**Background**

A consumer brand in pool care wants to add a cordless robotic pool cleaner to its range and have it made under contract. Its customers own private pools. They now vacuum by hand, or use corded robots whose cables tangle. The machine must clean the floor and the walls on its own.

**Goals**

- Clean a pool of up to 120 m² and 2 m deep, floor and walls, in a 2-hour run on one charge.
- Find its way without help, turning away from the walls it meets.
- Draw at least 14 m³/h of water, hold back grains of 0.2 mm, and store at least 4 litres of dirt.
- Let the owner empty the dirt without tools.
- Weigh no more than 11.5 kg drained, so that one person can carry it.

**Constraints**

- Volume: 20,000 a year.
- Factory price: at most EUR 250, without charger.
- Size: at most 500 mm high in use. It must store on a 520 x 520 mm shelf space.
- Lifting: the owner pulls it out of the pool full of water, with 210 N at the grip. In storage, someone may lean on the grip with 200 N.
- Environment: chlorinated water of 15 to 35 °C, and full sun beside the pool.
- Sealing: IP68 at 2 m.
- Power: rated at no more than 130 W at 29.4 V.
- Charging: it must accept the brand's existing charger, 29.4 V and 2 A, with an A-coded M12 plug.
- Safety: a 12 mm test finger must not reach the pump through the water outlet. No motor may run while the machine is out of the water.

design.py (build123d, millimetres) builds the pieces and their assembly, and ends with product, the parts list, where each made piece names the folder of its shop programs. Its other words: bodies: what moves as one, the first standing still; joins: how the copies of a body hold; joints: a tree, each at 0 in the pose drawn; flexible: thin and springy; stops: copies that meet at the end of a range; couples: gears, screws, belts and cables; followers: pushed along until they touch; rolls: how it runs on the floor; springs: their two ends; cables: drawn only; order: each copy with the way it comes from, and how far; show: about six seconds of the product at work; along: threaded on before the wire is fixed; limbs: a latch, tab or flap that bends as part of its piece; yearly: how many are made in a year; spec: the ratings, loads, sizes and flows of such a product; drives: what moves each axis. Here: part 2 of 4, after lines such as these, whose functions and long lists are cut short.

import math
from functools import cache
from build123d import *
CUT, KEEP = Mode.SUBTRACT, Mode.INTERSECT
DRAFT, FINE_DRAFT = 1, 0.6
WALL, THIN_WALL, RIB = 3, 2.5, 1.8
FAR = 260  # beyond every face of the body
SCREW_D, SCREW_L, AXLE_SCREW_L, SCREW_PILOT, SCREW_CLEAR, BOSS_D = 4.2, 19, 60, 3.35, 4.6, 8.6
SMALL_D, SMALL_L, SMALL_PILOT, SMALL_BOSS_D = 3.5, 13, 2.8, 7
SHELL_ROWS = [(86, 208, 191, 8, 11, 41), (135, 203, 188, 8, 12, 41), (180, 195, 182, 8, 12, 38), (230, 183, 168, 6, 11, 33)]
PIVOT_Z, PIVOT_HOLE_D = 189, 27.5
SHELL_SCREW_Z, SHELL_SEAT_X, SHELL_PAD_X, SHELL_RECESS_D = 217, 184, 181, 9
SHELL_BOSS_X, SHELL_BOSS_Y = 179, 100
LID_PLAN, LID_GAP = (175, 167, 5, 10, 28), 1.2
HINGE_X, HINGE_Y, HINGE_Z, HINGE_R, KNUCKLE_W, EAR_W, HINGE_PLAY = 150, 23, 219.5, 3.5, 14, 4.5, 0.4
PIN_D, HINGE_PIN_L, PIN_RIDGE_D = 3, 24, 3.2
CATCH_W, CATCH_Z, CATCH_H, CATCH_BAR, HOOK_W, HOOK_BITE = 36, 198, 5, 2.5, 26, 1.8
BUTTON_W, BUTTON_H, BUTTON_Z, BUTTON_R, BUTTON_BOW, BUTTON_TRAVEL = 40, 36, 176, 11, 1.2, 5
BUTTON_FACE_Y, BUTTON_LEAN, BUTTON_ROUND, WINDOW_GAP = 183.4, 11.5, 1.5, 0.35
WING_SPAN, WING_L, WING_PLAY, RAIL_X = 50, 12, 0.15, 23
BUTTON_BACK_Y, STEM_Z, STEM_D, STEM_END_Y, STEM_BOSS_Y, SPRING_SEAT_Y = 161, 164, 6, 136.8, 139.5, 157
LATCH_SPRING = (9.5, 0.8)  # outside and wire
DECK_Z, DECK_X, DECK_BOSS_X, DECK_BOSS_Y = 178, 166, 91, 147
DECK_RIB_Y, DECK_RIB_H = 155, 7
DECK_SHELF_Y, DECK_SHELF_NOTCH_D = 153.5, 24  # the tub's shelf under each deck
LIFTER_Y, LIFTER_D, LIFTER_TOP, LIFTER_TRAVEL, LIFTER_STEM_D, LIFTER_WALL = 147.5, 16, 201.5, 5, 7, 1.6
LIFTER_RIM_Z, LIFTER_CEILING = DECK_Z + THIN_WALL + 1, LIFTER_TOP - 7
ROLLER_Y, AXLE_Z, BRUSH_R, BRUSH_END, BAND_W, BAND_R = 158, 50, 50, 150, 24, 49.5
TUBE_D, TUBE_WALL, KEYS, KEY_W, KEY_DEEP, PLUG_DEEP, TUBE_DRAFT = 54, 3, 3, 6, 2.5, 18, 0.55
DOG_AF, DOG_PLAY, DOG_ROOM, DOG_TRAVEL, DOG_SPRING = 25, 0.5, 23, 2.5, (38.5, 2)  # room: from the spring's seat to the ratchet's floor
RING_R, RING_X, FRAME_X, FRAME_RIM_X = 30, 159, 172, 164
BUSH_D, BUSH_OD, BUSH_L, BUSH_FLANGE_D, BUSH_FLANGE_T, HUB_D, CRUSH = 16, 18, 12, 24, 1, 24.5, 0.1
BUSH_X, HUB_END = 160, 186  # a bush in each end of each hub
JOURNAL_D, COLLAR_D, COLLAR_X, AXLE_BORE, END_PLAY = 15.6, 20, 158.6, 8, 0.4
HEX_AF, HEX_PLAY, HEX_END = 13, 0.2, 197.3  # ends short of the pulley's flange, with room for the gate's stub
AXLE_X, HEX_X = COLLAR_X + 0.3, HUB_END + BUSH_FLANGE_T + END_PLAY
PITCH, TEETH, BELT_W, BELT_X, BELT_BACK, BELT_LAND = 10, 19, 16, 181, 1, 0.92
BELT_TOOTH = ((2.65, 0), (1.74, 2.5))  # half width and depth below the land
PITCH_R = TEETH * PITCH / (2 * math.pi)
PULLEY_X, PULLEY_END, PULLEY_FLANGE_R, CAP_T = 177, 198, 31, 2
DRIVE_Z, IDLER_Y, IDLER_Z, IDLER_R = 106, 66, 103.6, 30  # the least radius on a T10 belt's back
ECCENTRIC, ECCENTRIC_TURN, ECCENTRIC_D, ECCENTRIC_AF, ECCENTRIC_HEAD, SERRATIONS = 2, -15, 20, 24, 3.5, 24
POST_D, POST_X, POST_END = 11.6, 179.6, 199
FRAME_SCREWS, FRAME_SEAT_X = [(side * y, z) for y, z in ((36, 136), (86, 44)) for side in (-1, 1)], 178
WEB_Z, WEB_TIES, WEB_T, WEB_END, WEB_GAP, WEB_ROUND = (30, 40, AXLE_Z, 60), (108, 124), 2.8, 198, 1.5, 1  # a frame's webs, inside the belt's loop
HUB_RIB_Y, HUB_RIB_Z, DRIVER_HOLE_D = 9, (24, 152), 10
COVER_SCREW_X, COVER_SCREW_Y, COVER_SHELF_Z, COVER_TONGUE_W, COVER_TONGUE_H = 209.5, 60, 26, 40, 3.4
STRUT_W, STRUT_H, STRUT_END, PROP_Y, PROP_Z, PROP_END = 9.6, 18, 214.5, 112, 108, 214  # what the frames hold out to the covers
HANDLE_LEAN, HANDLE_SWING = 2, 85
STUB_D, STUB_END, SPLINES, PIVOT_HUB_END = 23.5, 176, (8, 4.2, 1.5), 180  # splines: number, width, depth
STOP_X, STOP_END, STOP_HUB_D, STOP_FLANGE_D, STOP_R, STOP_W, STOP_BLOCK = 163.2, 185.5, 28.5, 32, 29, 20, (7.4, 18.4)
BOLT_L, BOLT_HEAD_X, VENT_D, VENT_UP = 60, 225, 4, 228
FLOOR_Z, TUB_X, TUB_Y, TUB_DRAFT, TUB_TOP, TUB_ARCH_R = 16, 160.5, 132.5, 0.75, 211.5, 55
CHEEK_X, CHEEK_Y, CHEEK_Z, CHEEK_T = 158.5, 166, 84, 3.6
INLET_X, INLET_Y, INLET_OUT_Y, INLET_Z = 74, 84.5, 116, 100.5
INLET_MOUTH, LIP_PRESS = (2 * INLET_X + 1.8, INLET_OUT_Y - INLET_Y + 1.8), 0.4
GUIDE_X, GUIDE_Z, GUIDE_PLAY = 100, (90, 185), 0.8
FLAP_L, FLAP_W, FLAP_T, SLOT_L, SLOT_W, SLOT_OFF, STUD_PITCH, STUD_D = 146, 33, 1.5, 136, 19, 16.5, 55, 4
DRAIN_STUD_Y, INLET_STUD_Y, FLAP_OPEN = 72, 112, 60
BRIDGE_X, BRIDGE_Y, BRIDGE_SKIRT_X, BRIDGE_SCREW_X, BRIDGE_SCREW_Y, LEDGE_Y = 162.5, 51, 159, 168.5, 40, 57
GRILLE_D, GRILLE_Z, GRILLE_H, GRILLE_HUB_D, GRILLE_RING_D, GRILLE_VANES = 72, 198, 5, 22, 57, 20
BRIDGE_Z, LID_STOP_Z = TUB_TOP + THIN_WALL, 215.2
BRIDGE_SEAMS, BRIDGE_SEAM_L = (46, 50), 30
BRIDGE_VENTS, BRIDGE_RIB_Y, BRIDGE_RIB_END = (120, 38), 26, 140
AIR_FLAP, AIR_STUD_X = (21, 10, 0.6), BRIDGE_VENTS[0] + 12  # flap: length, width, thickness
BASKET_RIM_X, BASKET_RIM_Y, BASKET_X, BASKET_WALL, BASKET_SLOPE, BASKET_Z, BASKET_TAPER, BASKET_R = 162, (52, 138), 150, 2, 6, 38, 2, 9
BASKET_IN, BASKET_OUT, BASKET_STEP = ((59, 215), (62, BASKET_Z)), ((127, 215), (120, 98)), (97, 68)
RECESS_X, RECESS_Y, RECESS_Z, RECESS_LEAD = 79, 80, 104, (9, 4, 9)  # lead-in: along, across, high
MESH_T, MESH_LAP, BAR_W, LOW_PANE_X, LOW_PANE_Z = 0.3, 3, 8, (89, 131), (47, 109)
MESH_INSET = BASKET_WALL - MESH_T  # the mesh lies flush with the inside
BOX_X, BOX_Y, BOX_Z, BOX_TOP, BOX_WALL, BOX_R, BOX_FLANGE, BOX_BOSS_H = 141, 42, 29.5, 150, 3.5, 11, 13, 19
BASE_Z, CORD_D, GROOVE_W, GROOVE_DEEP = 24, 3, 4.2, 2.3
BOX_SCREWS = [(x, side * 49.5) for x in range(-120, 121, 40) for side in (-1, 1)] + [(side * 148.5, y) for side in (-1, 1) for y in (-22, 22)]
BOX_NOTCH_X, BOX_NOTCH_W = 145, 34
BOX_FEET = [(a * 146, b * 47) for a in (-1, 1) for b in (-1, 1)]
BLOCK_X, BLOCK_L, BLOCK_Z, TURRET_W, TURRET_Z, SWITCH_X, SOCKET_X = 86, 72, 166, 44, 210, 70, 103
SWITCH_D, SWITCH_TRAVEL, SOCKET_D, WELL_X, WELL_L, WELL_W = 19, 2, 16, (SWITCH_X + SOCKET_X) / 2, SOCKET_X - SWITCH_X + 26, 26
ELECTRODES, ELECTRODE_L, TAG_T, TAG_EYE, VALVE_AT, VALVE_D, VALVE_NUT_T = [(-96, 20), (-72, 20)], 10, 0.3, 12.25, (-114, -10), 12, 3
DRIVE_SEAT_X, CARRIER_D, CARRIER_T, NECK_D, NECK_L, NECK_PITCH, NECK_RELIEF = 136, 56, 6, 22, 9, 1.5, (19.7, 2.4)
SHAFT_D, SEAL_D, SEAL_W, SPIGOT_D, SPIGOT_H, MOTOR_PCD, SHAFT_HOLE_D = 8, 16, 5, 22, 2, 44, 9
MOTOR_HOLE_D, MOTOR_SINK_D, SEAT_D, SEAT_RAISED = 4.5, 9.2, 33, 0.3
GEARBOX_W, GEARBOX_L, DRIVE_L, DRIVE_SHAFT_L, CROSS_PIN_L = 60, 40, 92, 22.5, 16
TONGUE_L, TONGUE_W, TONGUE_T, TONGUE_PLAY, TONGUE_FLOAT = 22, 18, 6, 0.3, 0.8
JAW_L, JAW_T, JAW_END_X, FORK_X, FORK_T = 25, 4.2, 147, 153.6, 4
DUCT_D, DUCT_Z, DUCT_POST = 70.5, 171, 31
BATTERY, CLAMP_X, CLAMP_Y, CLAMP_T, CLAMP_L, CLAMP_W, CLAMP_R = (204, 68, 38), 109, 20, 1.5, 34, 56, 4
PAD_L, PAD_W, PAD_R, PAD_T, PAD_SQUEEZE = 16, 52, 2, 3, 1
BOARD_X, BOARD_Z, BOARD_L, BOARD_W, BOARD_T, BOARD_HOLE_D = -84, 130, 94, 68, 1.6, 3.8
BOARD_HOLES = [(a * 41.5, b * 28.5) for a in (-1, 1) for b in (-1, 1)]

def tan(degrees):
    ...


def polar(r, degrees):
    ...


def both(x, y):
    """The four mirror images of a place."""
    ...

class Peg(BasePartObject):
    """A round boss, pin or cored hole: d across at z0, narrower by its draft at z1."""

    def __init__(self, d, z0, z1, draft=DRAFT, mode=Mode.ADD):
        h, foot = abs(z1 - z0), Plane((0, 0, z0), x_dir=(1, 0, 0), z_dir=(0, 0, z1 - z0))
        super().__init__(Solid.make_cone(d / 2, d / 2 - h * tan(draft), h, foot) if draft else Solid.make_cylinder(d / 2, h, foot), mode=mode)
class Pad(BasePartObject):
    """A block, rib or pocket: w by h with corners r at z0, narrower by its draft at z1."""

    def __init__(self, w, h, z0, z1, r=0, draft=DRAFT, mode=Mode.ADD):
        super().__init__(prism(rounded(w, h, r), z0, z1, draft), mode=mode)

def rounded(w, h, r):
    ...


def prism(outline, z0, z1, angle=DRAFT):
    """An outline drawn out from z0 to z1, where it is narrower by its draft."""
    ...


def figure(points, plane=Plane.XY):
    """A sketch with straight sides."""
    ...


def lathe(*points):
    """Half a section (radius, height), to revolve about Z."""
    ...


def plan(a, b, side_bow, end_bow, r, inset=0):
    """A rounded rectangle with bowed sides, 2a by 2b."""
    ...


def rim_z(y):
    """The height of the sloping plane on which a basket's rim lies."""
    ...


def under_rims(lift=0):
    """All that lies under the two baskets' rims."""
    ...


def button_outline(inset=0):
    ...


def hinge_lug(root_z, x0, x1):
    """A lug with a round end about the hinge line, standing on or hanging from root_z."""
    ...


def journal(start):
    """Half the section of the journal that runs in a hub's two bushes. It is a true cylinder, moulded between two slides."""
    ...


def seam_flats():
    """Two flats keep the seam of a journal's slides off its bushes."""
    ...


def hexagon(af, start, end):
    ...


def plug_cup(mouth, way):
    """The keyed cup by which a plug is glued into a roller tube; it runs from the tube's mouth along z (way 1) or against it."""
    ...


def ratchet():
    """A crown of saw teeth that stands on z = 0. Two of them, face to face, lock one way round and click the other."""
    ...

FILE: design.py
def make_roller_plug():
    inner, floor = BRUSH_END - PLUG_DEEP, BRUSH_END - WALL
    with BuildPart() as plug:
        add(plug_cup(BRUSH_END, -1))
        Peg(2 * RING_R - 2, BRUSH_END, BRUSH_END + WALL)
        Peg(COLLAR_D, BRUSH_END, COLLAR_X)
        Peg(COLLAR_D - 2, BRUSH_END, floor)
        Peg(BOSS_D, floor, inner)
        add(hexagon(HEX_AF + HEX_PLAY, COLLAR_X, BRUSH_END), mode=CUT)
        Peg(SCREW_PILOT, BRUSH_END, inner, FINE_DRAFT, CUT)
        with PolarLocations(18, KEYS, 180 / KEYS):  # let the tube flood
            Peg(6, BRUSH_END + WALL, BRUSH_END, mode=CUT)
    return plug.part


def make_roller_axle():
    """Goes in from outside, through the bushes into the plug. One screw draws pulley, axle and half roller together; with both axles drawn, the roller comes out."""
    with BuildPart() as axle:
        revolve(lathe((0, AXLE_X), *journal(AXLE_X)), Axis.Z)
        add(seam_flats(), mode=CUT)
        add([hexagon(HEX_AF, AXLE_X, BRUSH_END), hexagon(HEX_AF, HEX_X, HEX_END)])
        Peg(AXLE_BORE + 0.4, BRUSH_END, HEX_X - WALL, FINE_DRAFT, CUT)
        Peg(SCREW_CLEAR + 0.4, HEX_END, HEX_X - WALL, FINE_DRAFT, CUT)
    return axle.part


# ---------------------------------------------------------------- Belt drive

def belt_run():
    """The pitch line, clockwise from the top of the drive pulley: (length, centre, radius, heading, straight) for each stretch."""
    idler = -(IDLER_R + BELT_BACK)
    wheels = [((0, DRIVE_Z), PITCH_R), ((IDLER_Y, IDLER_Z), idler), ((ROLLER_Y, AXLE_Z), PITCH_R), ((-ROLLER_Y, AXLE_Z), PITCH_R), ((-IDLER_Y, IDLER_Z), idler)]
    stretches, heading = [], 0
    for (a, r), (b, r2) in zip(wheels, wheels[1:] + wheels[:1]):
        span = math.dist(a, b)
        leaving = math.atan2(b[1] - a[1], b[0] - a[0]) + math.asin((r2 - r) / span)
        stretches.append((abs(r) * (math.copysign(1, r) * (heading - leaving) % math.tau), a, r, heading, False))
        stretches.append((math.sqrt(span ** 2 - (r2 - r) ** 2), a, r, leaving, True))
        heading = leaving
    return stretches + [(PITCH_R * (heading % math.tau), *wheels[0], heading, False)]


BELT_RUN = belt_run()
BELT_LENGTH = sum(stretch[0] for stretch in BELT_RUN)
BELT_TEETH = round(BELT_LENGTH / PITCH)
BELT_PITCH = BELT_LENGTH / BELT_TEETH


def belt_point(s, out=0):
    """The place s along the belt, and so far outside its pitch line."""
    s %= BELT_LENGTH
    for length, (y, z), r, heading, straight in BELT_RUN:
        if s <= length + 1e-9:
            a, run = (heading, s) if straight else (heading - s / r, 0)
            return y - (r + out) * math.sin(a) + run * math.cos(a), z + (r + out) * math.cos(a) + run * math.sin(a)
        s -= length


def roller_angle():
    """The angle at which a tooth of the belt meets the rear pulley."""
    s = sum(stretch[0] for stretch in BELT_RUN[:4]) + BELT_RUN[4][0] / 2
    y, z = belt_point(round(s / BELT_PITCH) * BELT_PITCH)
    return math.degrees(math.atan2(z - AXLE_Z, y - ROLLER_Y))


def make_belt():
    tooth = [(-u, depth) for u, depth in BELT_TOOTH] + list(BELT_TOOTH[::-1])
    with BuildPart() as belt:
        with BuildSketch(Plane.XY.offset(BELT_X)):
            with BuildLine():
                s = 0
                for length, *_, straight in BELT_RUN:
                    points = [belt_point(s + k * length / 2, BELT_BACK) for k in range(3)]
                    Line(points[0], points[2]) if straight else ThreePointArc(*points)
                    s += length
            make_face()
            Polygon(*[belt_point(k * BELT_PITCH + u, -BELT_LAND - depth) for k in range(BELT_TEETH) for u, depth in tooth], align=None, mode=CUT)
        extrude(amount=BELT_W, dir=(0, 0, 1))
    return belt.part


def make_pulley():
    """A cup that reaches over its hub, so that the belt pulls close to the outer bush. The teeth inside it are the backstop's ratchet."""
    tip, flange, web = PITCH_R - BELT_LAND + 0.1, PULLEY_X + WALL, FRAME_X + DOG_ROOM
    with BuildPart() as pulley:
        with BuildSketch(Plane.XY.offset(flange)):  # T10 teeth
            Circle(tip)
            with PolarLocations(0, TEETH):
                Polygon((tip - 2.9, -1.85), (tip + 0.5, -3.2), (tip + 0.5, 3.2), (tip - 2.9, 1.85), align=None, mode=CUT)
        extrude(amount=PULLEY_END - flange, taper=FINE_DRAFT)
        revolve(lathe((0, PULLEY_X), (PULLEY_FLANGE_R, PULLEY_X), (PULLEY_FLANGE_R, flange - 0.8), (tip + 0.1, flange), (0, flange)), Axis.Z)
        Peg(2 * (tip - 5.2), PULLEY_X, web, FINE_DRAFT, CUT)
        Peg(COLLAR_D + 1, web, HEX_X)
        with Locations(Pos(0, 0, web) * FLIP):
            add(ratchet())
        add(hexagon(HEX_AF + HEX_PLAY, HEX_X, PULLEY_END), mode=CUT)
    return pulley.part


def make_pulley_flange():
    r, top = PULLEY_FLANGE_R, PULLEY_END + CAP_T
    with BuildPart() as flange:
        revolve(lathe((SCREW_CLEAR / 2, PULLEY_END), (r - 1.5, PULLEY_END), (r, PULLEY_END + 0.5), (r - 0.1, top), (SCREW_CLEAR / 2, top)), Axis.Z)
    return flange.part


def make_idler():
    x0, x1, bore = POST_X + END_PLAY, POST_END - END_PLAY, ECCENTRIC_D / 2 + 0.15
    middle, half = (x0 + x1) / 2, (x1 - x0) / 2
    side = [(IDLER_R - 0.1, half - 0.6), (IDLER_R - 0.7, half), (IDLER_R - 2.3, half), (IDLER_R - 2.5, 1.2), (bore + 2.5, 1.2), (bore + 2.3, half), (bore + 0.6, half), (bore + 0.1, half - 0.5)]
    with BuildPart() as idler:
        revolve(lathe((IDLER_R, middle), *[(r, middle + z) for r, z in side], (bore, middle), *[(r, middle - z) for r, z in side[::-1]]), Axis.Z)
    return idler.part


def serrations(grow=0):
    """A ring of V ribs round the foot of an idler's post."""
    with BuildPart() as rib:
        extrude(figure([(-0.6 - grow, POST_X), (0.6 + grow, POST_X), (0, POST_X + 0.6 + grow)], Plane.YZ.offset(POST_D / 2 - 0.2)), amount=2.3 + 4 * grow, dir=(1, 0, 0))
    with BuildPart() as ring:
        with PolarLocations(0, SERRATIONS):
            add(rib.part)
    return ring.part


def make_idler_eccentric():
    """Turned with a spanner until the belt is tight; its screw then locks its serrations on the frame's."""
    with BuildPart() as eccentric:
        with Locations((ECCENTRIC, 0)):
            Peg(ECCENTRIC_D, POST_END, POST_X, 0)
            add(hexagon(ECCENTRIC_AF, POST_END, POST_END + ECCENTRIC_HEAD))
        Peg(POST_D + 0.2, POST_X, POST_END, FINE_DRAFT, CUT)
        Peg(SCREW_CLEAR + 0.1, POST_END + ECCENTRIC_HEAD, POST_END, mode=CUT)
        with Locations((POST_D / 2 + 3, 0)):  # cores its thick side
            Pad(2.4, 8, POST_END + ECCENTRIC_HEAD, POST_X + WALL, 1, FINE_DRAFT, CUT)
        add(serrations(0.08), mode=CUT)
    return eccentric.part


def make_drive_adapter():
    """Its jaws take the motor's tongue from above: with them upright, the motor unit lifts straight out. On the left it is the backstop pulley's axle."""
    back, jaw_y = FORK_X + FORK_T, TONGUE_W / 2 + TONGUE_PLAY + JAW_T / 2
    with BuildPart() as adapter:
        revolve(lathe((0, back), (COLLAR_D / 2, back), (COLLAR_D / 2 - 0.1, COLLAR_X), *journal(COLLAR_X)), Axis.Z)
        add(seam_flats(), mode=CUT)
        add(hexagon(HEX_AF, HEX_X, HEX_END))
        Pad(JAW_L + 0.4, 2 * jaw_y + JAW_T + 0.4, back, FORK_X, 2)
        with Locations((0, -jaw_y), (0, jaw_y)):
            Pad(JAW_L, JAW_T, FORK_X, JAW_END_X, 1.6, FINE_DRAFT)
        Peg(AXLE_BORE + 2.6, FORK_X, HEX_X - WALL, FINE_DRAFT, CUT)
        Peg(AXLE_BORE + 3.6, FORK_X, BUSH_X + 2, 4, CUT)
        Peg(SCREW_PILOT, HEX_END, HEX_X - 4, FINE_DRAFT, CUT)
    return adapter.part


def tongue_outline():
    return rounded(TONGUE_L, TONGUE_W, 2)


def tongue_bore():
    return rounded(SHAFT_D + 0.05, SHAFT_D + 2 * TONGUE_FLOAT, SHAFT_D / 2)


TONGUE_PIN_HOLE = PIN_D + 0.1


def make_drive_tongue():
    """The middle of an Oldham coupling: it slides along the adapter's jaws, and across them on the shaft's pin."""
    with BuildPart() as tongue:
        extrude(tongue_outline() - tongue_bore(), amount=TONGUE_T)
        with Locations((0, 0, TONGUE_T / 2)):
            Cylinder(TONGUE_PIN_HOLE / 2, 2 * TONGUE_W, rotation=(90, 0, 0), mode=CUT)
    return tongue.part


# ---------------------------------------------------------------- Chassis

def tub_x(z, inset=0):
    """Half the tub's width at a height."""
    return TUB_X - inset + (z - FLOOR_Z) * tan(TUB_DRAFT)


@cache
def tub_body(inset=0):
    """The tub flares upward, and its ends arch over the rollers."""
    top, r = TUB_TOP + 1 if inset else DECK_Z, TUB_ARCH_R + inset
    u, v = polar(r, 177)
    with BuildPart() as body:
        Pad(2 * tub_x(top, inset), 2 * (TUB_Y - inset + (top - DECK_Z) * tan(TUB_DRAFT)), top, FLOOR_Z + inset, 8 - inset, TUB_DRAFT)
        for side in (-1, 1):
            with BuildSketch(Plane.YZ):
                with BuildLine():
                    foot = side * (ROLLER_Y + u - (AXLE_Z + v) * tan(3)), 0
                    ThreePointArc((side * (ROLLER_Y + u), AXLE_Z + v), (side * (ROLLER_Y + polar(r, 135)[0]), AXLE_Z + polar(r, 135)[1]), (side * ROLLER_Y, AXLE_Z + r))
                    Polyline((side * ROLLER_Y, AXLE_Z + r), (side * ROLLER_Y, 0), foot, (side * (ROLLER_Y + u), AXLE_Z + v))
                make_face()
            extrude(amount=FAR, both=True, mode=CUT)
        fillet(body.faces().sort_by(Axis.Z)[0].edges().filter_by(Axis.Y), 5 - inset)
        if not inset:
            Pad(2 * tub_x(DECK_Z), 2 * TUB_Y, DECK_Z, TUB_TOP, 8, FINE_DRAFT)
    return body.part


def tub_side_holes():
    """The holes in the right wall: one for the frame's hub, and a blind one in each of the frame's bosses."""
    with BuildPart() as holes:
        with Locations(Location(Plane.YZ) * Pos(0, DRIVE_Z)):
            Peg(HUB_D + 0.5, FAR, TUB_X - WALL - 1, 0)
        with Locations(*[Location(Plane.YZ) * Pos(*place) for place in FRAME_SCREWS]):
            Peg(SCREW_PILOT, FRAME_SEAT_X, FRAME_SEAT_X + WALL - SCREW_L - 0.8, FINE_DRAFT)
    return holes.part


def tub_stem_hole():
    with BuildPart() as hole:
        with Locations(Location(Plane.XZ) * Pos(0, STEM_Z)):
            Peg(STEM_D + 0.5, -FAR, WALL - RIB - TUB_Y, 0)  # blind, so that no water gets round the mesh
    return hole.part


def stud_places(y):
    return [(k * STUD_PITCH, y) for k in (-1, 0, 1)]


def tub_shelf():
    """Keeps an end wall, and the latch on it, from giving way to the pump's suction. Its notch clears the lifter."""
    root = TUB_Y - 2
    with BuildPart() as shelf:
        extrude(figure([(root, DECK_Z), (root, DECK_Z - WALL), (DECK_SHELF_Y - 0.1, DECK_Z - THIN_WALL), (DECK_SHELF_Y, DECK_Z)], Plane.YZ), amount=CHEEK_X, both=True)
        with Locations((0, DECK_SHELF_Y)):
            Peg(DECK_SHELF_NOTCH_D, DECK_Z - WALL, DECK_Z, mode=CUT)
    return shelf.part


def make_chassis():
    floor, lug_x, rail_end = FLOOR_Z + WALL, SHELL_BOSS_X + 6, BUTTON_BACK_Y + WING_L + 0.5
    with BuildPart() as guides:  # lead a basket down over its inlet channel
        face = [(basket_wall(BASKET_OUT, 0)(z) + GUIDE_PLAY, z) for z in GUIDE_Z]
        extrude(figure([*face, (TUB_Y, TUB_TOP - 8), (TUB_Y, GUIDE_Z[0])], Plane.YZ), amount=FAR, both=True)
        add([Pos(side * GUIDE_X, TUB_Y) * prism(rounded(3.6, 40, 0), GUIDE_Z[0], TUB_TOP, FINE_DRAFT) for side in (-1, 1)], mode=KEEP)
    with BuildPart() as outside:
        with Locations(*[(side * RAIL_X, (TUB_Y - 2 + rail_end) / 2) for side in (-1, 1)]):  # the rails of a button's wings
            Pad(THIN_WALL, rail_end - TUB_Y + 2, DECK_Z, DECK_Z - 30, draft=FINE_DRAFT)
        extrude(figure([(TUB_Y, DECK_Z - 31), (rail_end + 1, DECK_Z - 5), (rail_end + 1, DECK_Z - 31)], Plane.YZ), amount=FAR, both=True, mode=CUT)
        with Locations(Location(Plane.XZ) * Pos(0, STEM_Z)):  # guides its stem, and seats its spring
            Peg(STEM_D + 5.6, 1.5 - TUB_Y, -STEM_BOSS_Y)
        for y, z in FRAME_SCREWS:
            with Locations(Location(Plane.YZ) * Pos(y, z)):
                Peg(BOSS_D + 0.4, tub_x(z, WALL / 2), FRAME_SEAT_X)
    with BuildPart() as inside:
        for side in (-1, 1):  # the inlet channels, which rise into the baskets' recesses
            with Locations((0, side * (INLET_Y + INLET_OUT_Y) / 2)):
                Pad(2 * INLET_X + 7.4, INLET_OUT_Y - INLET_Y + 7.4, FLOOR_Z, INLET_Z, draft=FINE_DRAFT)
                Pad(*INLET_MOUTH, INLET_Z, FLOOR_Z, draft=FINE_DRAFT, mode=CUT)
        with PolarLocations(0, 2):
            add(guides.part)
        with Locations(*BOX_FEET):
            Peg(15, FLOOR_Z, BASE_Z)
        with Locations(*[(x, 0) for x in (-100, -60, -20, 20, 60, 100)]):
            Pad(RIB + 0.3, 2 * BOX_Y + 10, FLOOR_Z, BASE_Z - 1)
        with Locations(*both(RECESS_X + 32, 80)):
            Pad(RIB + 0.7, 50, FLOOR_Z, BASKET_Z - 2, draft=FINE_DRAFT)
    with BuildPart() as gussets:
        with Locations(*[((TUB_X + lug_x - 1) / 2, side * SHELL_BOSS_Y + off) for side in (-1, 1) for off in (-6.6, 6.6)]):
            Pad(lug_x - TUB_X - 1, 2.2, DECK_Z - 1, DECK_Z - 24, draft=FINE_DRAFT)
        extrude(figure([(TUB_X, DECK_Z - 25), (lug_x, DECK_Z - WALL), (lug_x, DECK_Z - 25)], Plane.XZ), amount=FAR, both=True, mode=CUT)
    with BuildPart() as tub:
        add(tub_body())
        with Locations(*both((TUB_X + lug_x) / 2, SHELL_BOSS_Y)):  # lugs for the shell, each on two gussets
            Pad(lug_x - TUB_X, 16, DECK_Z, DECK_Z - WALL)
        with PolarLocations(0, 2):
            add([gussets.part, outside.part, tub_shelf()])
        with Locations(*both(CHEEK_X, (CHEEK_Y + ROLLER_Y - 40) / 2)):  # cheeks that close the roller arches at the sides
            Pad(CHEEK_T, CHEEK_Y - ROLLER_Y + 40, DECK_Z, CHEEK_Z, draft=FINE_DRAFT)
        for x, y in both(DECK_BOSS_X, DECK_BOSS_Y):
            with Locations((x, y)):
                Peg(BOSS_D, DECK_Z, DECK_Z - 22)
            with Locations((x, math.copysign((DECK_BOSS_Y + TUB_Y) / 2 - 2, y))):
                Pad(2.4, DECK_BOSS_Y - TUB_Y, DECK_Z, DECK_Z - 21, draft=FINE_DRAFT)
        for x, y in both(BRIDGE_SCREW_X, BRIDGE_SCREW_Y):
            with Locations((x, y)):
                Peg(BOSS_D, DECK_Z, TUB_TOP, FINE_DRAFT)
            with Locations((x - math.copysign(5, x), y)):
                Pad(6, 2.6, DECK_Z, TUB_TOP - 1, draft=FINE_DRAFT)
        add(tub_body(WALL).cut(inside.part), mode=CUT)
        add(under_rims(), mode=KEEP)
        with Locations(*both(SHELL_BOSS_X, SHELL_BOSS_Y)):
            Peg(SCREW_CLEAR, DECK_Z, DECK_Z - WALL, 0, CUT)
        with Locations(*both(DECK_BOSS_X, DECK_BOSS_Y)):
            Peg(SCREW_PILOT, DECK_Z, DECK_Z - 19.5, FINE_DRAFT, CUT)
        with Locations(*both(BRIDGE_SCREW_X, BRIDGE_SCREW_Y)):
            Peg(SCREW_PILOT, TUB_TOP, DECK_Z + WALL, FINE_DRAFT, CUT)
        with Locations(*BOX_FEET):
            Peg(9.4, FLOOR_Z, BASE_Z - WALL, mode=CUT)
            Peg(SCREW_CLEAR, FLOOR_Z, BASE_Z, 0, CUT)
        for side in (-1, 1):
            with Locations((0, side * (INLET_Y + 6.6))):
                Pad(2 * INLET_X - 0.4, 13, floor, FLOOR_Z, 2, mode=CUT)
            with Locations((0, side * (DRAIN_STUD_Y - SLOT_OFF))):
                Pad(SLOT_L, SLOT_W - 4, floor + 0.01, FLOOR_Z, 3, mode=CUT)
            with Locations(*stud_places(side * DRAIN_STUD_Y)):
                Peg(STUD_D + 0.2, FLOOR_Z, floor, 0, CUT)
        with PolarLocations(0, 2):
            add(tub_side_holes(), mode=CUT)
            add(tub_stem_hole(), mode=CUT)
    return tub.part


def make_inlet_seal():
    """Its skirt sits in an inlet channel's mouth, on z = 0. Its lip leans toward the dirty side, whose pressure shuts it against the basket."""
    (l, w), tip = INLET_MOUTH, RECESS_Z - INLET_Z + LIP_PRESS
    ring = lambda *rows: [Pos(0, 0, z) * rounded(l - 2 * inset, w - 2 * inset, 0) for inset, z in rows]
    with BuildPart() as seal:
        Pad(l + 3.6, w + 3.6, 0, 1)
        Pad(l, w, 0, -5, draft=FINE_DRAFT)
        loft(ring((0.1, 1), (1.3, tip)), ruled=True)
        loft(ring((0.95, -5), (1.05, 1), (1.95, tip)), ruled=True, mode=CUT)
    return seal.part

def frame_outline(inset=0):
    """A side frame seen along X: a rail from ring to ring, and a tower up to the handle's pivot."""
    half = [(ROLLER_Y, AXLE_Z - 27), (ROLLER_Y + 8, AXLE_Z + 24), (ROLLER_Y - 6, 98), (72, 143), (STOP_R + 4.5, 151), (STOP_R + 4.5, PIVOT_Z + 14), (6.6, PIVOT_Z + 24), (6.6, SHELL_SCREW_Z + 5)]
    with BuildSketch() as sketch:
        Polygon(*half, *[(-y, z) for y, z in half[::-1]], align=None)
        if inset:
            offset(amount=-inset, kind=Kind.INTERSECTION)
    return sketch.sketch


def idler_post(side):
    """Where an idler's eccentric stands, turned as it is set."""
    return Pos(side * IDLER_Y, IDLER_Z) * Rot(0, 0, 90 - side * (90 - ECCENTRIC_TURN)) * Pos(-ECCENTRIC, 0)


def strut_pilots():
    """The holes for a side cover's screws."""
    with BuildPart() as holes:
        with Locations(*[Pos(side * COVER_SCREW_Y, 0, COVER_SCREW_X) * Rot(-90, 0, 0) for side in (-1, 1)]):
            Peg(SCREW_PILOT, COVER_SHELF_Z - 1, COVER_SHELF_Z + STRUT_H, FINE_DRAFT)
            Peg(6, -FAR, COVER_SHELF_Z - 1, 0)
    return holes.part


@cache
def bush_seat():
    """The room of a bush's seat: it has draft, and six crush ribs, which have none, grip the bush."""
    deep = BUSH_L - BUSH_FLANGE_T
    with BuildPart() as seat:
        Peg(BUSH_OD + 0.3, 0, deep, FINE_DRAFT)
        with PolarLocations(BUSH_OD / 2 + 0.4 - CRUSH, 6):
            Peg(0.8, 0, deep, 0, CUT)
        Peg(BUSH_OD + 1.2, 0, 1, 45)
    return seat.part


def stop_blocks():
    """Where the lever of a handle stop lands, at each end of its swing."""
    return [Pos(0, PIVOT_Z) * Rot(0, 0, way * HANDLE_SWING) * Pos(way * (STOP_W + STOP_BLOCK[0]) / 2, 6.5 - STOP_R) for way in (-1, 1)]


def driver_holes():
    """The way of a screwdriver through a frame's webs, up to the shell's screws."""
    with BuildPart() as holes:
        with Locations(*[Pos(side * SHELL_BOSS_Y, 0, SHELL_BOSS_X) * Rot(-90, 0, 0) for side in (-1, 1)]):
            Peg(DRIVER_HOLE_D, 0, WEB_Z[-1] + WEB_T, FINE_DRAFT)
    return holes.part


def frame_webs():
    """Two webs stand in the belt's plane and hold the roller hubs apart. At each end two more join them, and all run on under the pulley."""
    low, *middle, high = WEB_Z
    reach = ROLLER_Y - WEB_TIES[0]
    ends = lambda *heights: [(side * (ROLLER_Y - reach / 2), z) for side in (-1, 1) for z in heights]
    with BuildSketch() as ladder:
        with Locations((0, low), (0, high)):
            Rectangle(2 * ROLLER_Y, WEB_T)
        with Locations(*ends(*middle)):
            Rectangle(reach, WEB_T)
        with Locations(*[(side * y, (low + high) / 2) for side in (-1, 1) for y in WEB_TIES]):
            Rectangle(WEB_T, high - low)
        fillet(ladder.vertices(), WEB_ROUND)
    with BuildPart() as webs:
        with Locations((0, (low + high) / 2)):  # the strip of the plate on which they stand
            strip = Pad(2 * (ROLLER_Y + WALL), high - low + 2 * WALL, FRAME_X, FRAME_X - WALL, draft=0)
        add(prism(ladder.sketch, FRAME_X, WEB_END, FINE_DRAFT))
        fillet(webs.edges().filter_by_position(Axis.Z, FRAME_X, FRAME_X) - strip.edges(), WEB_ROUND)
        with Locations((-ROLLER_Y, AXLE_Z), (ROLLER_Y, AXLE_Z)):
            Peg(2 * (PULLEY_FLANGE_R + WEB_GAP), PULLEY_X - WEB_GAP, FAR, -DRAFT, CUT)
        with Locations(*ends(*middle, high)):  # ribs behind the plate, where the pulleys leave the webs low
            Pad(reach, WEB_T, FRAME_X - WALL, BUSH_X)
        add(driver_holes(), mode=CUT)
    return webs.part


def make_side_frame():
    plate, inward = FRAME_X - WALL, Plane((0, 0, FRAME_X), x_dir=(-1, 0, 0), z_dir=(0, 0, -1))
    axles = [(-ROLLER_Y, AXLE_Z), (ROLLER_Y, AXLE_Z)]
    with BuildPart() as frame:
        extrude(inward * frame_outline(), amount=FRAME_X - FRAME_RIM_X, taper=DRAFT)
        extrude(Pos(0, 0, FRAME_RIM_X) * frame_outline(THIN_WALL), amount=plate - FRAME_RIM_X, taper=DRAFT, mode=CUT)
        with Locations(*axles):  # the bearing rings
            Peg(2 * RING_R, FRAME_X, RING_X)
            Peg(2 * RING_R - 5.4, RING_X, plate, mode=CUT)
            with PolarLocations(19.5, 6):
                Pad(18, RIB, plate, BUSH_X + 2)
        add(frame_webs())
        with Locations(*[(side * HUB_RIB_Y, sum(HUB_RIB_Z) / 2) for side in (-1, 1)]):  # hold the top hub square
            Pad(WEB_T, HUB_RIB_Z[1] - HUB_RIB_Z[0], plate, FRAME_RIM_X)
        with Locations(*axles, (0, DRIVE_Z)):  # the hubs; the backstop's dog slides on the top one
            Peg(HUB_D + 0.2, plate, BUSH_X, FINE_DRAFT)
            add(hexagon(DOG_AF, FRAME_X, HUB_END))
            add([Pos(0, 0, BUSH_X) * bush_seat(), Pos(0, 0, HUB_END) * FLIP * bush_seat()], mode=CUT)
            Peg(BUSH_D + 1.2, BUSH_X, HUB_END, FINE_DRAFT, CUT)
        with Locations((0, PIVOT_Z)):  # the handle's hub, and two blocks for the lever of its stop
            Peg(STOP_HUB_D + 6.4, FRAME_X, PIVOT_HUB_END)
            Peg(STOP_HUB_D + 0.4, plate, PIVOT_HUB_END, FINE_DRAFT, CUT)
        with Locations(*stop_blocks()):
            Pad(STOP_BLOCK[0], STOP_BLOCK[1], plate, FRAME_RIM_X, draft=FINE_DRAFT)
            Pad(STOP_BLOCK[0] - 2 * THIN_WALL, STOP_BLOCK[1] - 4, FRAME_X, FRAME_RIM_X + 2, 1, mode=CUT)
        with Locations(idler_post(-1), idler_post(1)):
            Peg(ECCENTRIC_D + 10, FRAME_X, POST_X)
            Peg(ECCENTRIC_D + 4.4, plate, POST_X - WALL, mode=CUT)
            Peg(POST_D, POST_X, POST_END - 0.4, FINE_DRAFT)
            add(serrations())
            with PolarLocations(0, 2, angular_range=180):
                Pad(ECCENTRIC_D + 6, RIB + 0.3, POST_X - WALL, plate)
            Peg(SCREW_PILOT, POST_END, POST_X, FINE_DRAFT, CUT)
        with Locations(*FRAME_SCREWS):  # cups that sit on the tub's bosses
            Peg(BOSS_D + 5.6, FRAME_X, FRAME_SEAT_X + WALL)
            Peg(BOSS_D + 0.6, plate, FRAME_SEAT_X, mode=CUT)
            Peg(SCREW_CLEAR, FRAME_SEAT_X, FRAME_SEAT_X + WALL, 0, CUT)
        with Locations(*[(side * COVER_SCREW_Y, COVER_SHELF_Z + STRUT_H / 2 - 0.4) for side in (-1, 1)]):  # struts for the cover's screws
            Pad(STRUT_W, STRUT_H, FRAME_X, STRUT_END, 1.5, FINE_DRAFT)
            Pad(STRUT_W - 4.4, STRUT_H - 5, plate, COVER_SCREW_X - 4.6, 1, FINE_DRAFT, CUT)
        add(strut_pilots(), mode=CUT)
        with Locations((-PROP_Y, PROP_Z), (PROP_Y, PROP_Z)):  # props behind its face
            Peg(12, FRAME_X, PROP_END, FINE_DRAFT)
            Peg(7.6, plate, PROP_END - THIN_WALL, FINE_DRAFT, CUT)
        with Locations((0, SHELL_SCREW_Z)):
            Peg(BOSS_D, FRAME_X, SHELL_PAD_X - 0.1)
            Peg(BOSS_D + 1, plate, FRAME_RIM_X)
            Peg(SCREW_PILOT, SHELL_PAD_X, FRAME_RIM_X, FINE_DRAFT, CUT)
        for y in (-36, 36):
            with Locations((y, 76)):
                Pad(RIB, 104, plate, FRAME_RIM_X)
        with Locations((0, 72)):
            Pad(2 * (ROLLER_Y - 19), RIB, plate, FRAME_RIM_X)
    return frame.part


def bridge_pin_holes():
    """The pin holes in the two knuckles on the right."""
    with BuildPart() as holes:
        with Locations(*[Location(Plane.YZ) * Pos(side * HINGE_Y, HINGE_Z) for side in (-1, 1)]):
            Peg(PIN_D - 0.04, FAR, HINGE_X - KNUCKLE_W / 2 - 1, 0)
            Peg(PIN_D + 0.9, HINGE_X + KNUCKLE_W / 2, HINGE_X + KNUCKLE_W / 2 - 0.5, 45)
            Peg(PIN_D + 0.9, FAR, HINGE_X + KNUCKLE_W / 2, 0)
    return holes.part


def make_bridge():
    skirt = TUB_TOP - 10
    with BuildPart() as bridge:
        Pad(2 * BRIDGE_X, 2 * BRIDGE_Y, TUB_TOP, BRIDGE_Z, 3)
        with Locations(*both(BRIDGE_SCREW_X - 3, BRIDGE_SCREW_Y)):
            Pad(17, 12, TUB_TOP, BRIDGE_Z, 5)
        for side in (-1, 1):
            with Locations((0, side * (BRIDGE_Y - 1.2))):
                Pad(2 * BRIDGE_SKIRT_X, 2.4, TUB_TOP, skirt)
            ledge = [(BRIDGE_Y - 1, TUB_TOP), (BASKET_RIM_Y[0], TUB_TOP), (LEDGE_Y, rim_z(LEDGE_Y)), (LEDGE_Y - 0.1, TUB_TOP - 2.6), (BRIDGE_Y - 1, TUB_TOP - 2.6)]
            extrude(figure([(side * y, z) for y, z in ledge], Plane.YZ), amount=BRIDGE_SKIRT_X - 1, both=True)
            for x in (-HINGE_X, HINGE_X):
                with Locations(Rot(0, 0, 90 - 90 * side)):
                    add(hinge_lug(BRIDGE_Z - 0.5, x - KNUCKLE_W / 2, x + KNUCKLE_W / 2))
        with Locations(*both((GRILLE_D / 2 + BRIDGE_RIB_END) / 2, BRIDGE_RIB_Y)):  # air passes round both ends of these ribs
            Pad(BRIDGE_RIB_END - GRILLE_D / 2, RIB, TUB_TOP, TUB_TOP - 5)
        with Locations(*both(HINGE_X, HINGE_Y - 8.5)):  # the open lids lean on these
            Pad(KNUCKLE_W, 2, BRIDGE_Z, LID_STOP_Z)
        with Locations((-HINGE_X, 0), (HINGE_X, 0)):  # a rib under the knuckles and stops
            Pad(2.4, 2 * BRIDGE_Y - 2, TUB_TOP, skirt + 0.5, draft=FINE_DRAFT)
        with Locations(*both(*BRIDGE_VENTS)):  # let the air out as it sinks
            Peg(VENT_D, BRIDGE_Z, TUB_TOP, 0, CUT)
        with Locations(*both(AIR_STUD_X, BRIDGE_VENTS[1])):  # for the studs of the flaps on them
            Peg(STUD_D + 0.2, BRIDGE_Z, TUB_TOP, 0, CUT)
        with Locations((WELL_X, 0)):  # the wells for the switch and the charging socket close on the motor box's turret
            Pad(WELL_L + 4.4, WELL_W + 4.4, TUB_TOP, TURRET_Z, 9)
        for x, r in ((SWITCH_X, 7), (SOCKET_X, WELL_W / 2 - 1)):
            with Locations((x, 0)):
                Pad(WELL_W, WELL_W, BRIDGE_Z, TURRET_Z, r, mode=CUT)
        with Locations(*[(x, 0) for x in BRIDGE_SEAMS]):
            Pad(1, BRIDGE_SEAM_L, BRIDGE_Z, BRIDGE_Z - 0.5, draft=10, mode=CUT)
        Peg(GRILLE_D + 5.4, TUB_TOP, GRILLE_Z - 1)
        Peg(GRILLE_D + 0.4, BRIDGE_Z, GRILLE_Z - 1, mode=CUT)
        with BuildPart() as grille:
            Peg(GRILLE_RING_D + 1.6, GRILLE_Z, GRILLE_Z + GRILLE_H - 1)
            Peg(GRILLE_RING_D - 1.6, GRILLE_Z + GRILLE_H, GRILLE_Z, mode=CUT)
            with BuildSketch(Plane.XY.offset(GRILLE_Z)):
                with PolarLocations(0, GRILLE_VANES):
                    SlotArc(Edge.make_three_point_arc(polar(GRILLE_HUB_D / 2 - 1.3, 0), polar(24, 7), polar(GRILLE_D / 2 + 0.8, 30)), 1.5)
            extrude(amount=GRILLE_H, taper=DRAFT)
            Peg(GRILLE_HUB_D, GRILLE_Z, GRILLE_Z + GRILLE_H + 0.5)
            Peg(GRILLE_HUB_D - 4.6, GRILLE_Z, GRILLE_Z + GRILLE_H - 2, mode=CUT)
        with Locations(*both(BRIDGE_SCREW_X, BRIDGE_SCREW_Y)):
            Peg(SCREW_CLEAR, TUB_TOP, BRIDGE_Z, 0, CUT)
        with PolarLocations(0, 2):
            add(bridge_pin_holes(), mode=CUT)
    return bridge.part


def make_air_flap():
    """A soft flap on an air hole of the bridge: air lifts it, suction shuts it. Its stud lies on the Z axis, and snaps through the plate."""
    (length, width, thick), r = AIR_FLAP, STUD_D / 2
    with BuildPart() as flap:
        with Locations((4.5 - length / 2, 0)):
            Pad(length, width, 0, thick, 4)
        revolve(lathe((0, 0), (r, 0), (r, -THIN_WALL), (r + 0.6, -THIN_WALL), (r + 0.6, -THIN_WALL - 0.5), (r - 0.7, -THIN_WALL - 2.5), (0, -THIN_WALL - 2.5)), Axis.Z)
    return flap.part


WING_TOP = DECK_Z + THIN_WALL + 2 * WING_PLAY


def make_latch_deck():
    top, row = DECK_Z + THIN_WALL, SHELL_ROWS[2][1:]
    with BuildPart() as deck:
        with BuildSketch(Plane.XY.offset(DECK_Z)):
            add(plan(*row, WALL + 1.3))
            with Locations((0, TUB_Y + 0.5)):
                Rectangle(2 * DECK_X, 60, align=(Align.CENTER, Align.MIN), mode=KEEP)
        extrude(amount=THIN_WALL, dir=(0, 0, 1))
        with Locations((0, BUTTON_BACK_Y + (WING_L - BUTTON_TRAVEL) / 2)):  # hoods hold the button's wings on their rails, and stop them at both ends
            Pad(WING_SPAN + 5.8, WING_L + BUTTON_TRAVEL + 5, DECK_Z, WING_TOP + 2.2, 2)
            Pad(WING_SPAN + 0.7, WING_L + BUTTON_TRAVEL + 0.05, DECK_Z, WING_TOP, draft=FINE_DRAFT, mode=CUT)
        with Locations((0, BUTTON_BACK_Y - BUTTON_TRAVEL - 0.3 + 30)):
            Pad(BUTTON_W + 1, 60, WING_TOP + WALL, DECK_Z, draft=FINE_DRAFT, mode=CUT)
        with Locations(*[(side * (CHEEK_X + WING_SPAN / 2) / 2, DECK_RIB_Y) for side in (-1, 1)]):
            Pad(CHEEK_X - WING_SPAN / 2 - 6, 1.6, DECK_Z, DECK_Z - DECK_RIB_H)
        with Locations((0, LIFTER_Y)):
            Pad(BUTTON_W + 1, LIFTER_D + 4, WING_TOP + WALL, top, draft=FINE_DRAFT, mode=CUT)
            Peg(LIFTER_STEM_D + 3.3, top, top + 9, FINE_DRAFT)
            Peg(LIFTER_STEM_D + 0.65, DECK_Z, top + 9, FINE_DRAFT, CUT)
        with Locations((-DECK_BOSS_X, DECK_BOSS_Y), (DECK_BOSS_X, DECK_BOSS_Y)):
            Peg(SCREW_CLEAR, DECK_Z, top, 0, CUT)
    return deck.part


def make_lid_lifter():
    r, ceiling, rim, foot = LIFTER_D / 2, LIFTER_CEILING, LIFTER_RIM_Z, DECK_Z - LIFTER_TRAVEL
    with BuildPart() as lifter:
        revolve(lathe((0, ceiling + 2), (r - 2.3, ceiling + 2), (r - 2.2, LIFTER_TOP), (r - 0.7, LIFTER_TOP), (r - 0.25, LIFTER_TOP - 0.5), (r, rim), (r - LIFTER_WALL + 0.1, rim), (r - LIFTER_WALL - 0.1, ceiling),
                      (LIFTER_STEM_D / 2 + 0.15, ceiling), (LIFTER_STEM_D / 2 - 0.15, foot), (0, foot)), Axis.Z)
        Peg(SMALL_PILOT, foot, ceiling - 0.5, FINE_DRAFT, CUT)
    return lifter.part


BUTTON_FACE = Pos(0, BUTTON_Z, BUTTON_FACE_Y) * Rot(-BUTTON_LEAN, 0, 0)


def behind_face(solid, depth):
    """What lies so far behind the button's face, or further."""
    return solid.split(Plane(BUTTON_FACE).offset(-depth), Keep.BOTTOM)


def button_body(inset):
    return behind_face(prism(button_outline(inset - 0.15), BUTTON_BACK_Y, BUTTON_BACK_Y + 30, FINE_DRAFT), inset)


def make_latch_button():
    """Drawn with its face up: z runs outward, y upward."""
    post, hook_y = BUTTON_BACK_Y + THIN_WALL, LID_PLAN[1] - 2.8 + HOOK_BITE
    with BuildPart() as stem:  # of cross section, with shoulders for its spring
        with Locations((0, STEM_Z)):
            with PolarLocations(0, 2, 45, 180):
                Pad(STEM_D + 0.9, 2.5, BUTTON_FACE_Y + 3, STEM_END_Y, draft=FINE_DRAFT)
                Pad(LATCH_SPRING[0] + 1.5, 2.5, BUTTON_FACE_Y + 3, SPRING_SEAT_Y, draft=FINE_DRAFT)
    with BuildPart() as button:
        add(button_body(0))
        fillet(button.faces().sort_by(Axis.Z)[-1].edges(), BUTTON_ROUND)
        with Locations(*[BUTTON_FACE * Pos(0, up, 0) for up in (3, 8, 13)]):  # three grip ribs
            Pad(14, 2.2, -0.2, 0.7, 1, 20)
        with Locations((0, (DECK_Z + WING_TOP) / 2)):  # wings, which guide it while its face is out of the window
            Pad(WING_SPAN, THIN_WALL + 0.1, BUTTON_BACK_Y, BUTTON_BACK_Y + WING_L, 0.6, FINE_DRAFT)
        add(button_body(2.2), mode=CUT)
        add(behind_face(stem.part, 1))
        hook = [(BUTTON_Z + BUTTON_H / 2 - 1.5, BUTTON_BACK_Y), (CATCH_Z + CATCH_H - 0.8, BUTTON_BACK_Y), (CATCH_Z + CATCH_H - 0.9, post - 0.4),
                (CATCH_Z + 0.9, hook_y), (CATCH_Z + 0.2, hook_y), (CATCH_Z + 0.2, post), (BUTTON_Z + BUTTON_H / 2 - 1.5, post)]
        extrude(figure(hook, Plane.YZ), amount=HOOK_W / 2, both=True)
    return button.part


# ---------------------------------------------------------------- Filter baskets

def basket_wall(line, inset):
    """The line of one of a basket's long walls, moved toward the inside."""
    (y0, z0), (y1, z1) = line
    lean = (y1 - y0) / (z1 - z0)
    return lambda z: y0 + (z - z0) * lean + math.copysign(inset, 90 - y0) * math.hypot(1, lean)


BASKET_LOW = (BASKET_STEP, (BASKET_STEP[0] - 2, BASKET_Z))


def basket_x(z, inset=0):
    return BASKET_X - inset - (BASKET_IN[0][1] - z) * tan(BASKET_TAPER)


@cache
def basket_body(inset=0):
    """A basket tapers all round, and its outer wall steps in to clear the roller."""
    top, low, knee, ankle = BASKET_IN[0][1] + inset, BASKET_Z + inset, BASKET_OUT[1][1] + inset * 0.35, BASKET_STEP[1] + inset * 0.35
    near, far, lower = (basket_wall(line, inset) for line in (BASKET_IN, BASKET_OUT, BASKET_LOW))
    with BuildPart() as body:
        loft([Pos(0, (near(z) + out(z)) / 2, z) * rounded(2 * basket_x(z, inset), out(z) - near(z), BASKET_R - inset)
              for z, out in ((low, lower), (ankle, lower), (knee, far), (top, far))], ruled=True)
        along, across, high = RECESS_LEAD  # the recess for the inlet channel has a flared mouth
        loft([Pos(0, RECESS_Y + 30, z) * rounded(2 * (RECESS_X + inset + x), 60 + 2 * (inset + y), 2 + inset) for x, y, z in (
            (along + 2, across + 1.4, BASKET_Z - 1 + 0.4 * inset), (1, 1, BASKET_Z + high + 0.4 * inset), (0, 0, RECESS_Z + inset * WALL / BASKET_WALL))], ruled=True, mode=CUT)
    return body.part


def basket_panes(wall):
    """The mesh windows of a wall, each as its corners (across, height)."""
    edge, mid = (lambda z: basket_x(z) - BASKET_R - MESH_LAP - 1), 120
    near, far = (basket_wall(line, BASKET_R + MESH_LAP - 0.5) for line in (BASKET_IN, BASKET_OUT))
    lower = basket_wall(BASKET_LOW, BASKET_R + MESH_LAP - 0.5)
    columns = lambda n, z0, z1: [[(-edge(z) + (2 * edge(z) + BAR_W) * (k + e) / n - BAR_W * e, z) for e, z in ((0, z0), (1, z0), (1, z1), (0, z1))] for k in range(n)]
    if wall == "inner":
        return columns(4, BASKET_Z + 9, mid - BAR_W / 2) + columns(4, mid + BAR_W / 2, 199)
    if wall == "outer":
        return columns(2, mid - 3, 193)
    if wall == "step":
        return [[(side * LOW_PANE_X[a], LOW_PANE_Z[b]) for a, b in ((0, 0), (1, 0), (1, 1), (0, 1))] for side in (-1, 1)]
    return [[(near(mid + 4), mid + 4), (far(mid + 4), mid + 4), (far(193), 193), (near(197), 197)],
            [(near(46), 46), (lower(46), 46), (lower(72), 72), (far(102), 102), (far(mid - 4), mid - 4), (near(mid - 4), mid - 4)]]


def basket_windows(wall):
    """What a side core of the mould takes out of a wall."""
    plane, start, way = {"inner": (Plane.XZ, -BASKET_IN[1][0] - 4, (0, -1, 0)), "outer": (Plane.XZ, -BASKET_OUT[1][0] + 3, (0, 1, 0)),
                         "step": (Plane.XZ, -BASKET_STEP[0] + 6, (0, 1, 0)), "end": (Plane.YZ, basket_x(BASKET_Z) - 4, (1, 0, 0))}[wall]
    with BuildPart() as windows:
        for pane in basket_panes(wall):
            extrude(figure(pane, plane.offset(start)), amount=120, dir=way)
    return windows.part


def basket_dimple():
    with BuildPart() as dimple:
        with Locations(Location(Plane.XZ) * Pos(0, RECESS_Z + 6)):
            Peg(3, -FAR, 0.5 - basket_wall(BASKET_OUT, 0)(RECESS_Z + 6), 0)
    return dimple.part


def make_filter_basket():
    """The frame is moulded over its six mesh panels. Its rim overhangs the tub's end wall, for the fingers."""
    with BuildPart() as basket:
        with Locations((0, sum(BASKET_RIM_Y) / 2)):
            Pad(2 * BASKET_RIM_X, BASKET_RIM_Y[1] - BASKET_RIM_Y[0], TUB_TOP - 12, TUB_TOP + 4, 3, 0)
        add(under_rims(), mode=CUT)
        add(basket_body())
        add(under_rims(BASKET_WALL), mode=KEEP)
        add(basket_body(BASKET_WALL), mode=CUT)
        add([*map(basket_windows, ("inner", "outer", "step", "end")), mirror(basket_windows("end"), Plane.YZ, mode=Mode.PRIVATE)], mode=CUT)
        add([*basket_meshes(2 * MESH_T), basket_dimple()], mode=CUT)
        with Locations((0, INLET_STUD_Y - SLOT_OFF)):
            Pad(SLOT_L, SLOT_W, RECESS_Z, RECESS_Z + WALL, 3, mode=CUT)
        with Locations(*stud_places(INLET_STUD_Y)):
            Peg(STUD_D + 0.2, RECESS_Z, RECESS_Z + WALL, 0, CUT)
    return basket.part


def mesh_plane(wall):
    """The outer face of a flat mesh panel, with z pointing into the basket."""
    if wall == "end":
        return Plane((basket_x(0, MESH_INSET), 0, 0), x_dir=(0, -1, 0), z_dir=(-1, 0, tan(BASKET_TAPER)))
    y0, y1 = (basket_wall(BASKET_IN if wall == "inner" else BASKET_OUT, MESH_INSET)(z) for z in (0, 100))
    way = -1 if wall == "inner" else 1
    return Plane((0, y0, 0), x_dir=(way, 0, 0), z_dir=(0, -way * 100, way * (y1 - y0)))


MESH_EDGE = MESH_LAP - 0.7  # moulded into the frame all round each window


def mesh_outline(wall):
    """A mesh panel laid flat."""
    panes, plane = basket_panes(wall), mesh_plane(wall)
    corners = {"inner": lambda: [panes[0][0], panes[3][1], panes[7][2], panes[4][3]], "outer": lambda: [panes[0][0], panes[1][1], panes[1][2], panes[0][3]],
               "end": lambda: [*panes[1][:4], *panes[0][2:]]}[wall]()
    rays = [Axis((0, u, z), (1, 0, 0)) if wall == "end" else Axis((u, 0, z), (0, 1, 0)) for u, z in corners]
    flat = [plane.to_local_coords(Vector(plane.intersect(ray))) for ray in rays]
    with BuildSketch() as sketch:
        Polygon(*[(p.X, p.Y) for p in flat], align=None)
        offset(amount=MESH_EDGE, kind=Kind.INTERSECTION)
    return sketch.sketch


def mesh_panel(wall, thick=MESH_T):
    with BuildPart() as panel:
        extrude(mesh_outline(wall), amount=thick, dir=(0, 0, 1))
    return panel.part


def make_inner_mesh():
    return mesh_panel("inner")


def make_outer_mesh():
    return mesh_panel("outer")


def make_end_mesh():
    return mesh_panel("end")


STEP_MESH_W = LOW_PANE_X[1] - LOW_PANE_X[0] + 2 * MESH_EDGE


def step_line(inset):
    """The way of the outer wall over its step, from the bottom of a low pane's mesh to its top."""
    far, lower = basket_wall(BASKET_OUT, inset), basket_wall(BASKET_LOW, inset)
    return [(wall(z), z) for wall, z in ((lower, LOW_PANE_Z[0] - MESH_EDGE), (lower, BASKET_STEP[1] + inset * 0.35), (far, BASKET_OUT[1][1] + inset * 0.35), (far, LOW_PANE_Z[1] + MESH_EDGE))]


def make_step_mesh(thick=MESH_T):
    with BuildPart() as panel:
        extrude(figure(step_line(MESH_INSET) + step_line(MESH_INSET + thick)[::-1], Plane.YZ), amount=STEP_MESH_W / 2, both=True)
    return panel.part


def mesh_places(wall, thick=MESH_T):
    """Where a basket's panels of one kind lie. The end panel is turned over for the other end."""
    if wall == "step":
        return [Pos(side * sum(LOW_PANE_X) / 2, 0) for side in (1, -1)]
    plane, other = mesh_plane(wall), lambda v: Vector(-v.X, v.Y, v.Z)
    over = Plane(other(plane.origin + plane.z_dir * thick), x_dir=other(plane.x_dir), z_dir=-other(plane.z_dir))
    return [Location(plane), Location(over)] if wall == "end" else [Location(plane)]


def basket_meshes(thick=MESH_T):
    return [place * (make_step_mesh(thick) if wall == "step" else mesh_panel(wall, thick)) for wall in ("inner", "outer", "end", "step") for place in mesh_places(wall, thick)]


def make_flap():
    """A soft valve flap. Its three studs lie on the X axis, and snap through the wall that it lies on."""
    r = STUD_D / 2
    with BuildPart() as flap:
        with Locations((0, 4 - FLAP_W / 2)):
            Pad(FLAP_L, FLAP_W, 0, FLAP_T, 4)
        with BuildPart(mode=Mode.PRIVATE) as stud:
            revolve(lathe((0, 0), (r, 0), (r, -WALL), (r + 0.6, -WALL), (r + 0.6, -WALL - 0.5), (r - 0.7, -WALL - 2.5), (0, -WALL - 2.5)), Axis.Z)
        with Locations(*stud_places(0)):
            add(stud.part)
    return flap.part


# ---------------------------------------------------------------- Motor unit

@cache
def box_body(inset=0):
    """The dry box, with a raised block and a turret for the switch and the socket."""
    with BuildPart() as body:
        Pad(2 * (BOX_X - inset), 2 * (BOX_Y - inset), BOX_Z, BOX_TOP - inset, BOX_R - inset, TUB_DRAFT)
        with Locations((BLOCK_X, 0)):
            Pad(BLOCK_L + 6 - 2 * inset, 2 * (BOX_Y - 4 - inset), BOX_TOP - inset, BLOCK_Z - inset, 7 - inset)
            Pad(BLOCK_L - 2 * inset, TURRET_W - 2 * inset, BLOCK_Z - inset, TURRET_Z - inset, 14 - inset)
    return body.part


def box_drive_hole():
    """The hole for the drive's seal carrier, and the flat for its nut."""
    with BuildPart() as hole:
        with Locations(Location(Plane.YZ) * Pos(0, DRIVE_Z)):
            Peg(NECK_D + 0.2, FAR, DRIVE_SEAT_X - 1, 0)
            Peg(40, FAR, DRIVE_SEAT_X + BOX_WALL, 0)
    return hole.part


def box_notches(top, bottom):
    """The ends of the flange and of the cover are notched, to pass the drive adapters."""
    with BuildPart() as notches:
        with Locations((-BOX_NOTCH_X - 10, 0), (BOX_NOTCH_X + 10, 0)):
            Pad(20, BOX_NOTCH_W, top, bottom, 2)
    return notches.part


def make_motor_box():
    flange, ceiling, boss = BOX_Z + BOX_WALL, BOX_TOP - BOX_WALL, BOX_Z + BOX_BOSS_H
    board = [(BOARD_X + x, y) for x, y in BOARD_HOLES]
    with BuildPart() as inside:
        with Locations((DRIVE_SEAT_X + 3, 0)):  # the seat of the drive's seal carrier
            Pad(6, SEAT_D, DRIVE_Z + SEAT_D / 2, DRIVE_Z - SEAT_D / 2, draft=0)
            Pad(6, SEAT_D, DRIVE_Z + SEAT_D / 2, BOX_TOP, draft=-FINE_DRAFT)
        with Locations(*[(DRIVE_SEAT_X - CARRIER_T - x, side * (GEARBOX_W / 2 + 4.9)) for x in (18, 34) for side in (-1, 1)]):  # hold the gearbox against its torque
            Pad(2.9, 10.2, BLOCK_Z, DRIVE_Z - 12, draft=FINE_DRAFT)
        with Locations(*board):
            Peg(SMALL_BOSS_D + 0.4, BOX_TOP, BOARD_Z)
    with BuildPart() as box:
        add(box_body())
        Pad(2 * (BOX_X + BOX_FLANGE), 2 * (BOX_Y + BOX_FLANGE), BOX_Z, flange, 9)
        add(box_notches(flange, BOX_Z), mode=CUT)
        with Locations(*BOX_SCREWS, *BOX_FEET):
            Peg(BOSS_D, flange, boss)
        for x, y in BOX_SCREWS:  # a rib runs up the wall from each boss
            if abs(x) < BOX_X:
                with Locations((x, y - math.copysign(7, y))):
                    Pad(3.4, 8.6, flange, BOX_TOP - 22, draft=FINE_DRAFT / 1.15)
            else:
                with Locations((x - math.copysign(6.5, x), y)):
                    Pad(8, 2.4, flange, boss - 1)
        with Locations(*both(DUCT_POST, DUCT_POST)):
            Peg(BOSS_D + 0.4, BOX_TOP - 1, DUCT_Z)
        with Locations(((ELECTRODES[0][0] + ELECTRODES[1][0]) / 2, ELECTRODES[0][1])):  # breaks the film of water between the electrodes
            Pad(2.4, 30, BOX_TOP, BOX_TOP + 8, 1)
        add(box_body(BOX_WALL).cut(inside.part), mode=CUT)
        with Locations(*BOX_SCREWS, *BOX_FEET):
            Peg(SCREW_PILOT, BOX_Z, boss - 2.5, FINE_DRAFT, CUT)
        with Locations(*both(DUCT_POST, DUCT_POST)):
            Peg(SCREW_PILOT, DUCT_Z, BOX_TOP, FINE_DRAFT, CUT)
        with Locations(*board):
            Peg(SMALL_PILOT, BOARD_Z, ceiling, FINE_DRAFT, CUT)
        for d, places in ((NECK_D, [(0, 0)]), (4, ELECTRODES), (VALVE_D, [VALVE_AT])):
            with Locations(*places):
                Peg(d + 0.2, BOX_TOP, ceiling, 0, CUT)
        for x, d in ((SWITCH_X, SWITCH_D), (SOCKET_X, SOCKET_D)):
            with Locations((x, 0)):
                Peg(d + 0.2, TURRET_Z, TURRET_Z - BOX_WALL, 0, CUT)
        add(box_drive_hole(), mode=CUT)
    return box.part


BASE_TOP = BOX_Z - GROOVE_DEEP
CORD_PATH = (2 * (BOX_X - 1.5), 2 * (BOX_Y - 1.5), BOX_R - 1.5)  # length, width and corner radius
CLAMP_Z = BASE_TOP + BATTERY[2] + PAD_T - PAD_SQUEEZE

def make_motor_box_cover():
    (l, w, r), inner = CORD_PATH, 0.1 - CORD_D / 2
    with BuildPart() as cover:
        Pad(2 * (BOX_X + BOX_FLANGE), 2 * (BOX_Y + BOX_FLANGE), BASE_Z, BASE_TOP, 9)
        add(box_notches(BASE_TOP, BASE_Z), mode=CUT)
        for off, mode in ((inner + GROOVE_W + RIB, Mode.ADD), (inner + GROOVE_W, CUT), (inner, Mode.ADD), (inner - RIB, CUT)):  # the seal's groove
            Pad(l + 2 * off, w + 2 * off, *((BASE_TOP, BOX_Z) if mode == Mode.ADD else (BOX_Z, BASE_TOP)), r + off, 2, mode)
        with Locations(*BOX_SCREWS, *BOX_FEET):
            Peg(BOSS_D - 0.6, BASE_TOP, BOX_Z)
            Peg(SCREW_CLEAR, BASE_Z, BOX_Z, 0, CUT)
        with Locations(*both(CLAMP_X, CLAMP_Y)):
            Peg(BOSS_D + 0.4, BASE_TOP, CLAMP_Z, FINE_DRAFT)
            Peg(SCREW_PILOT, CLAMP_Z, BASE_TOP + 3, FINE_DRAFT, CUT)
        with Locations(*[(side * (BATTERY[0] / 2 + 1.6), 0) for side in (-1, 1)]):  # the battery lies between these ribs
            Pad(2.2, 2 * CLAMP_Y - 12, BASE_TOP, BASE_TOP + 9)
        with Locations(*both(BATTERY[0] / 3, BATTERY[1] / 2 + 1.4)):
            Pad(30, 2, BASE_TOP, BASE_TOP + 8)
    return cover.part
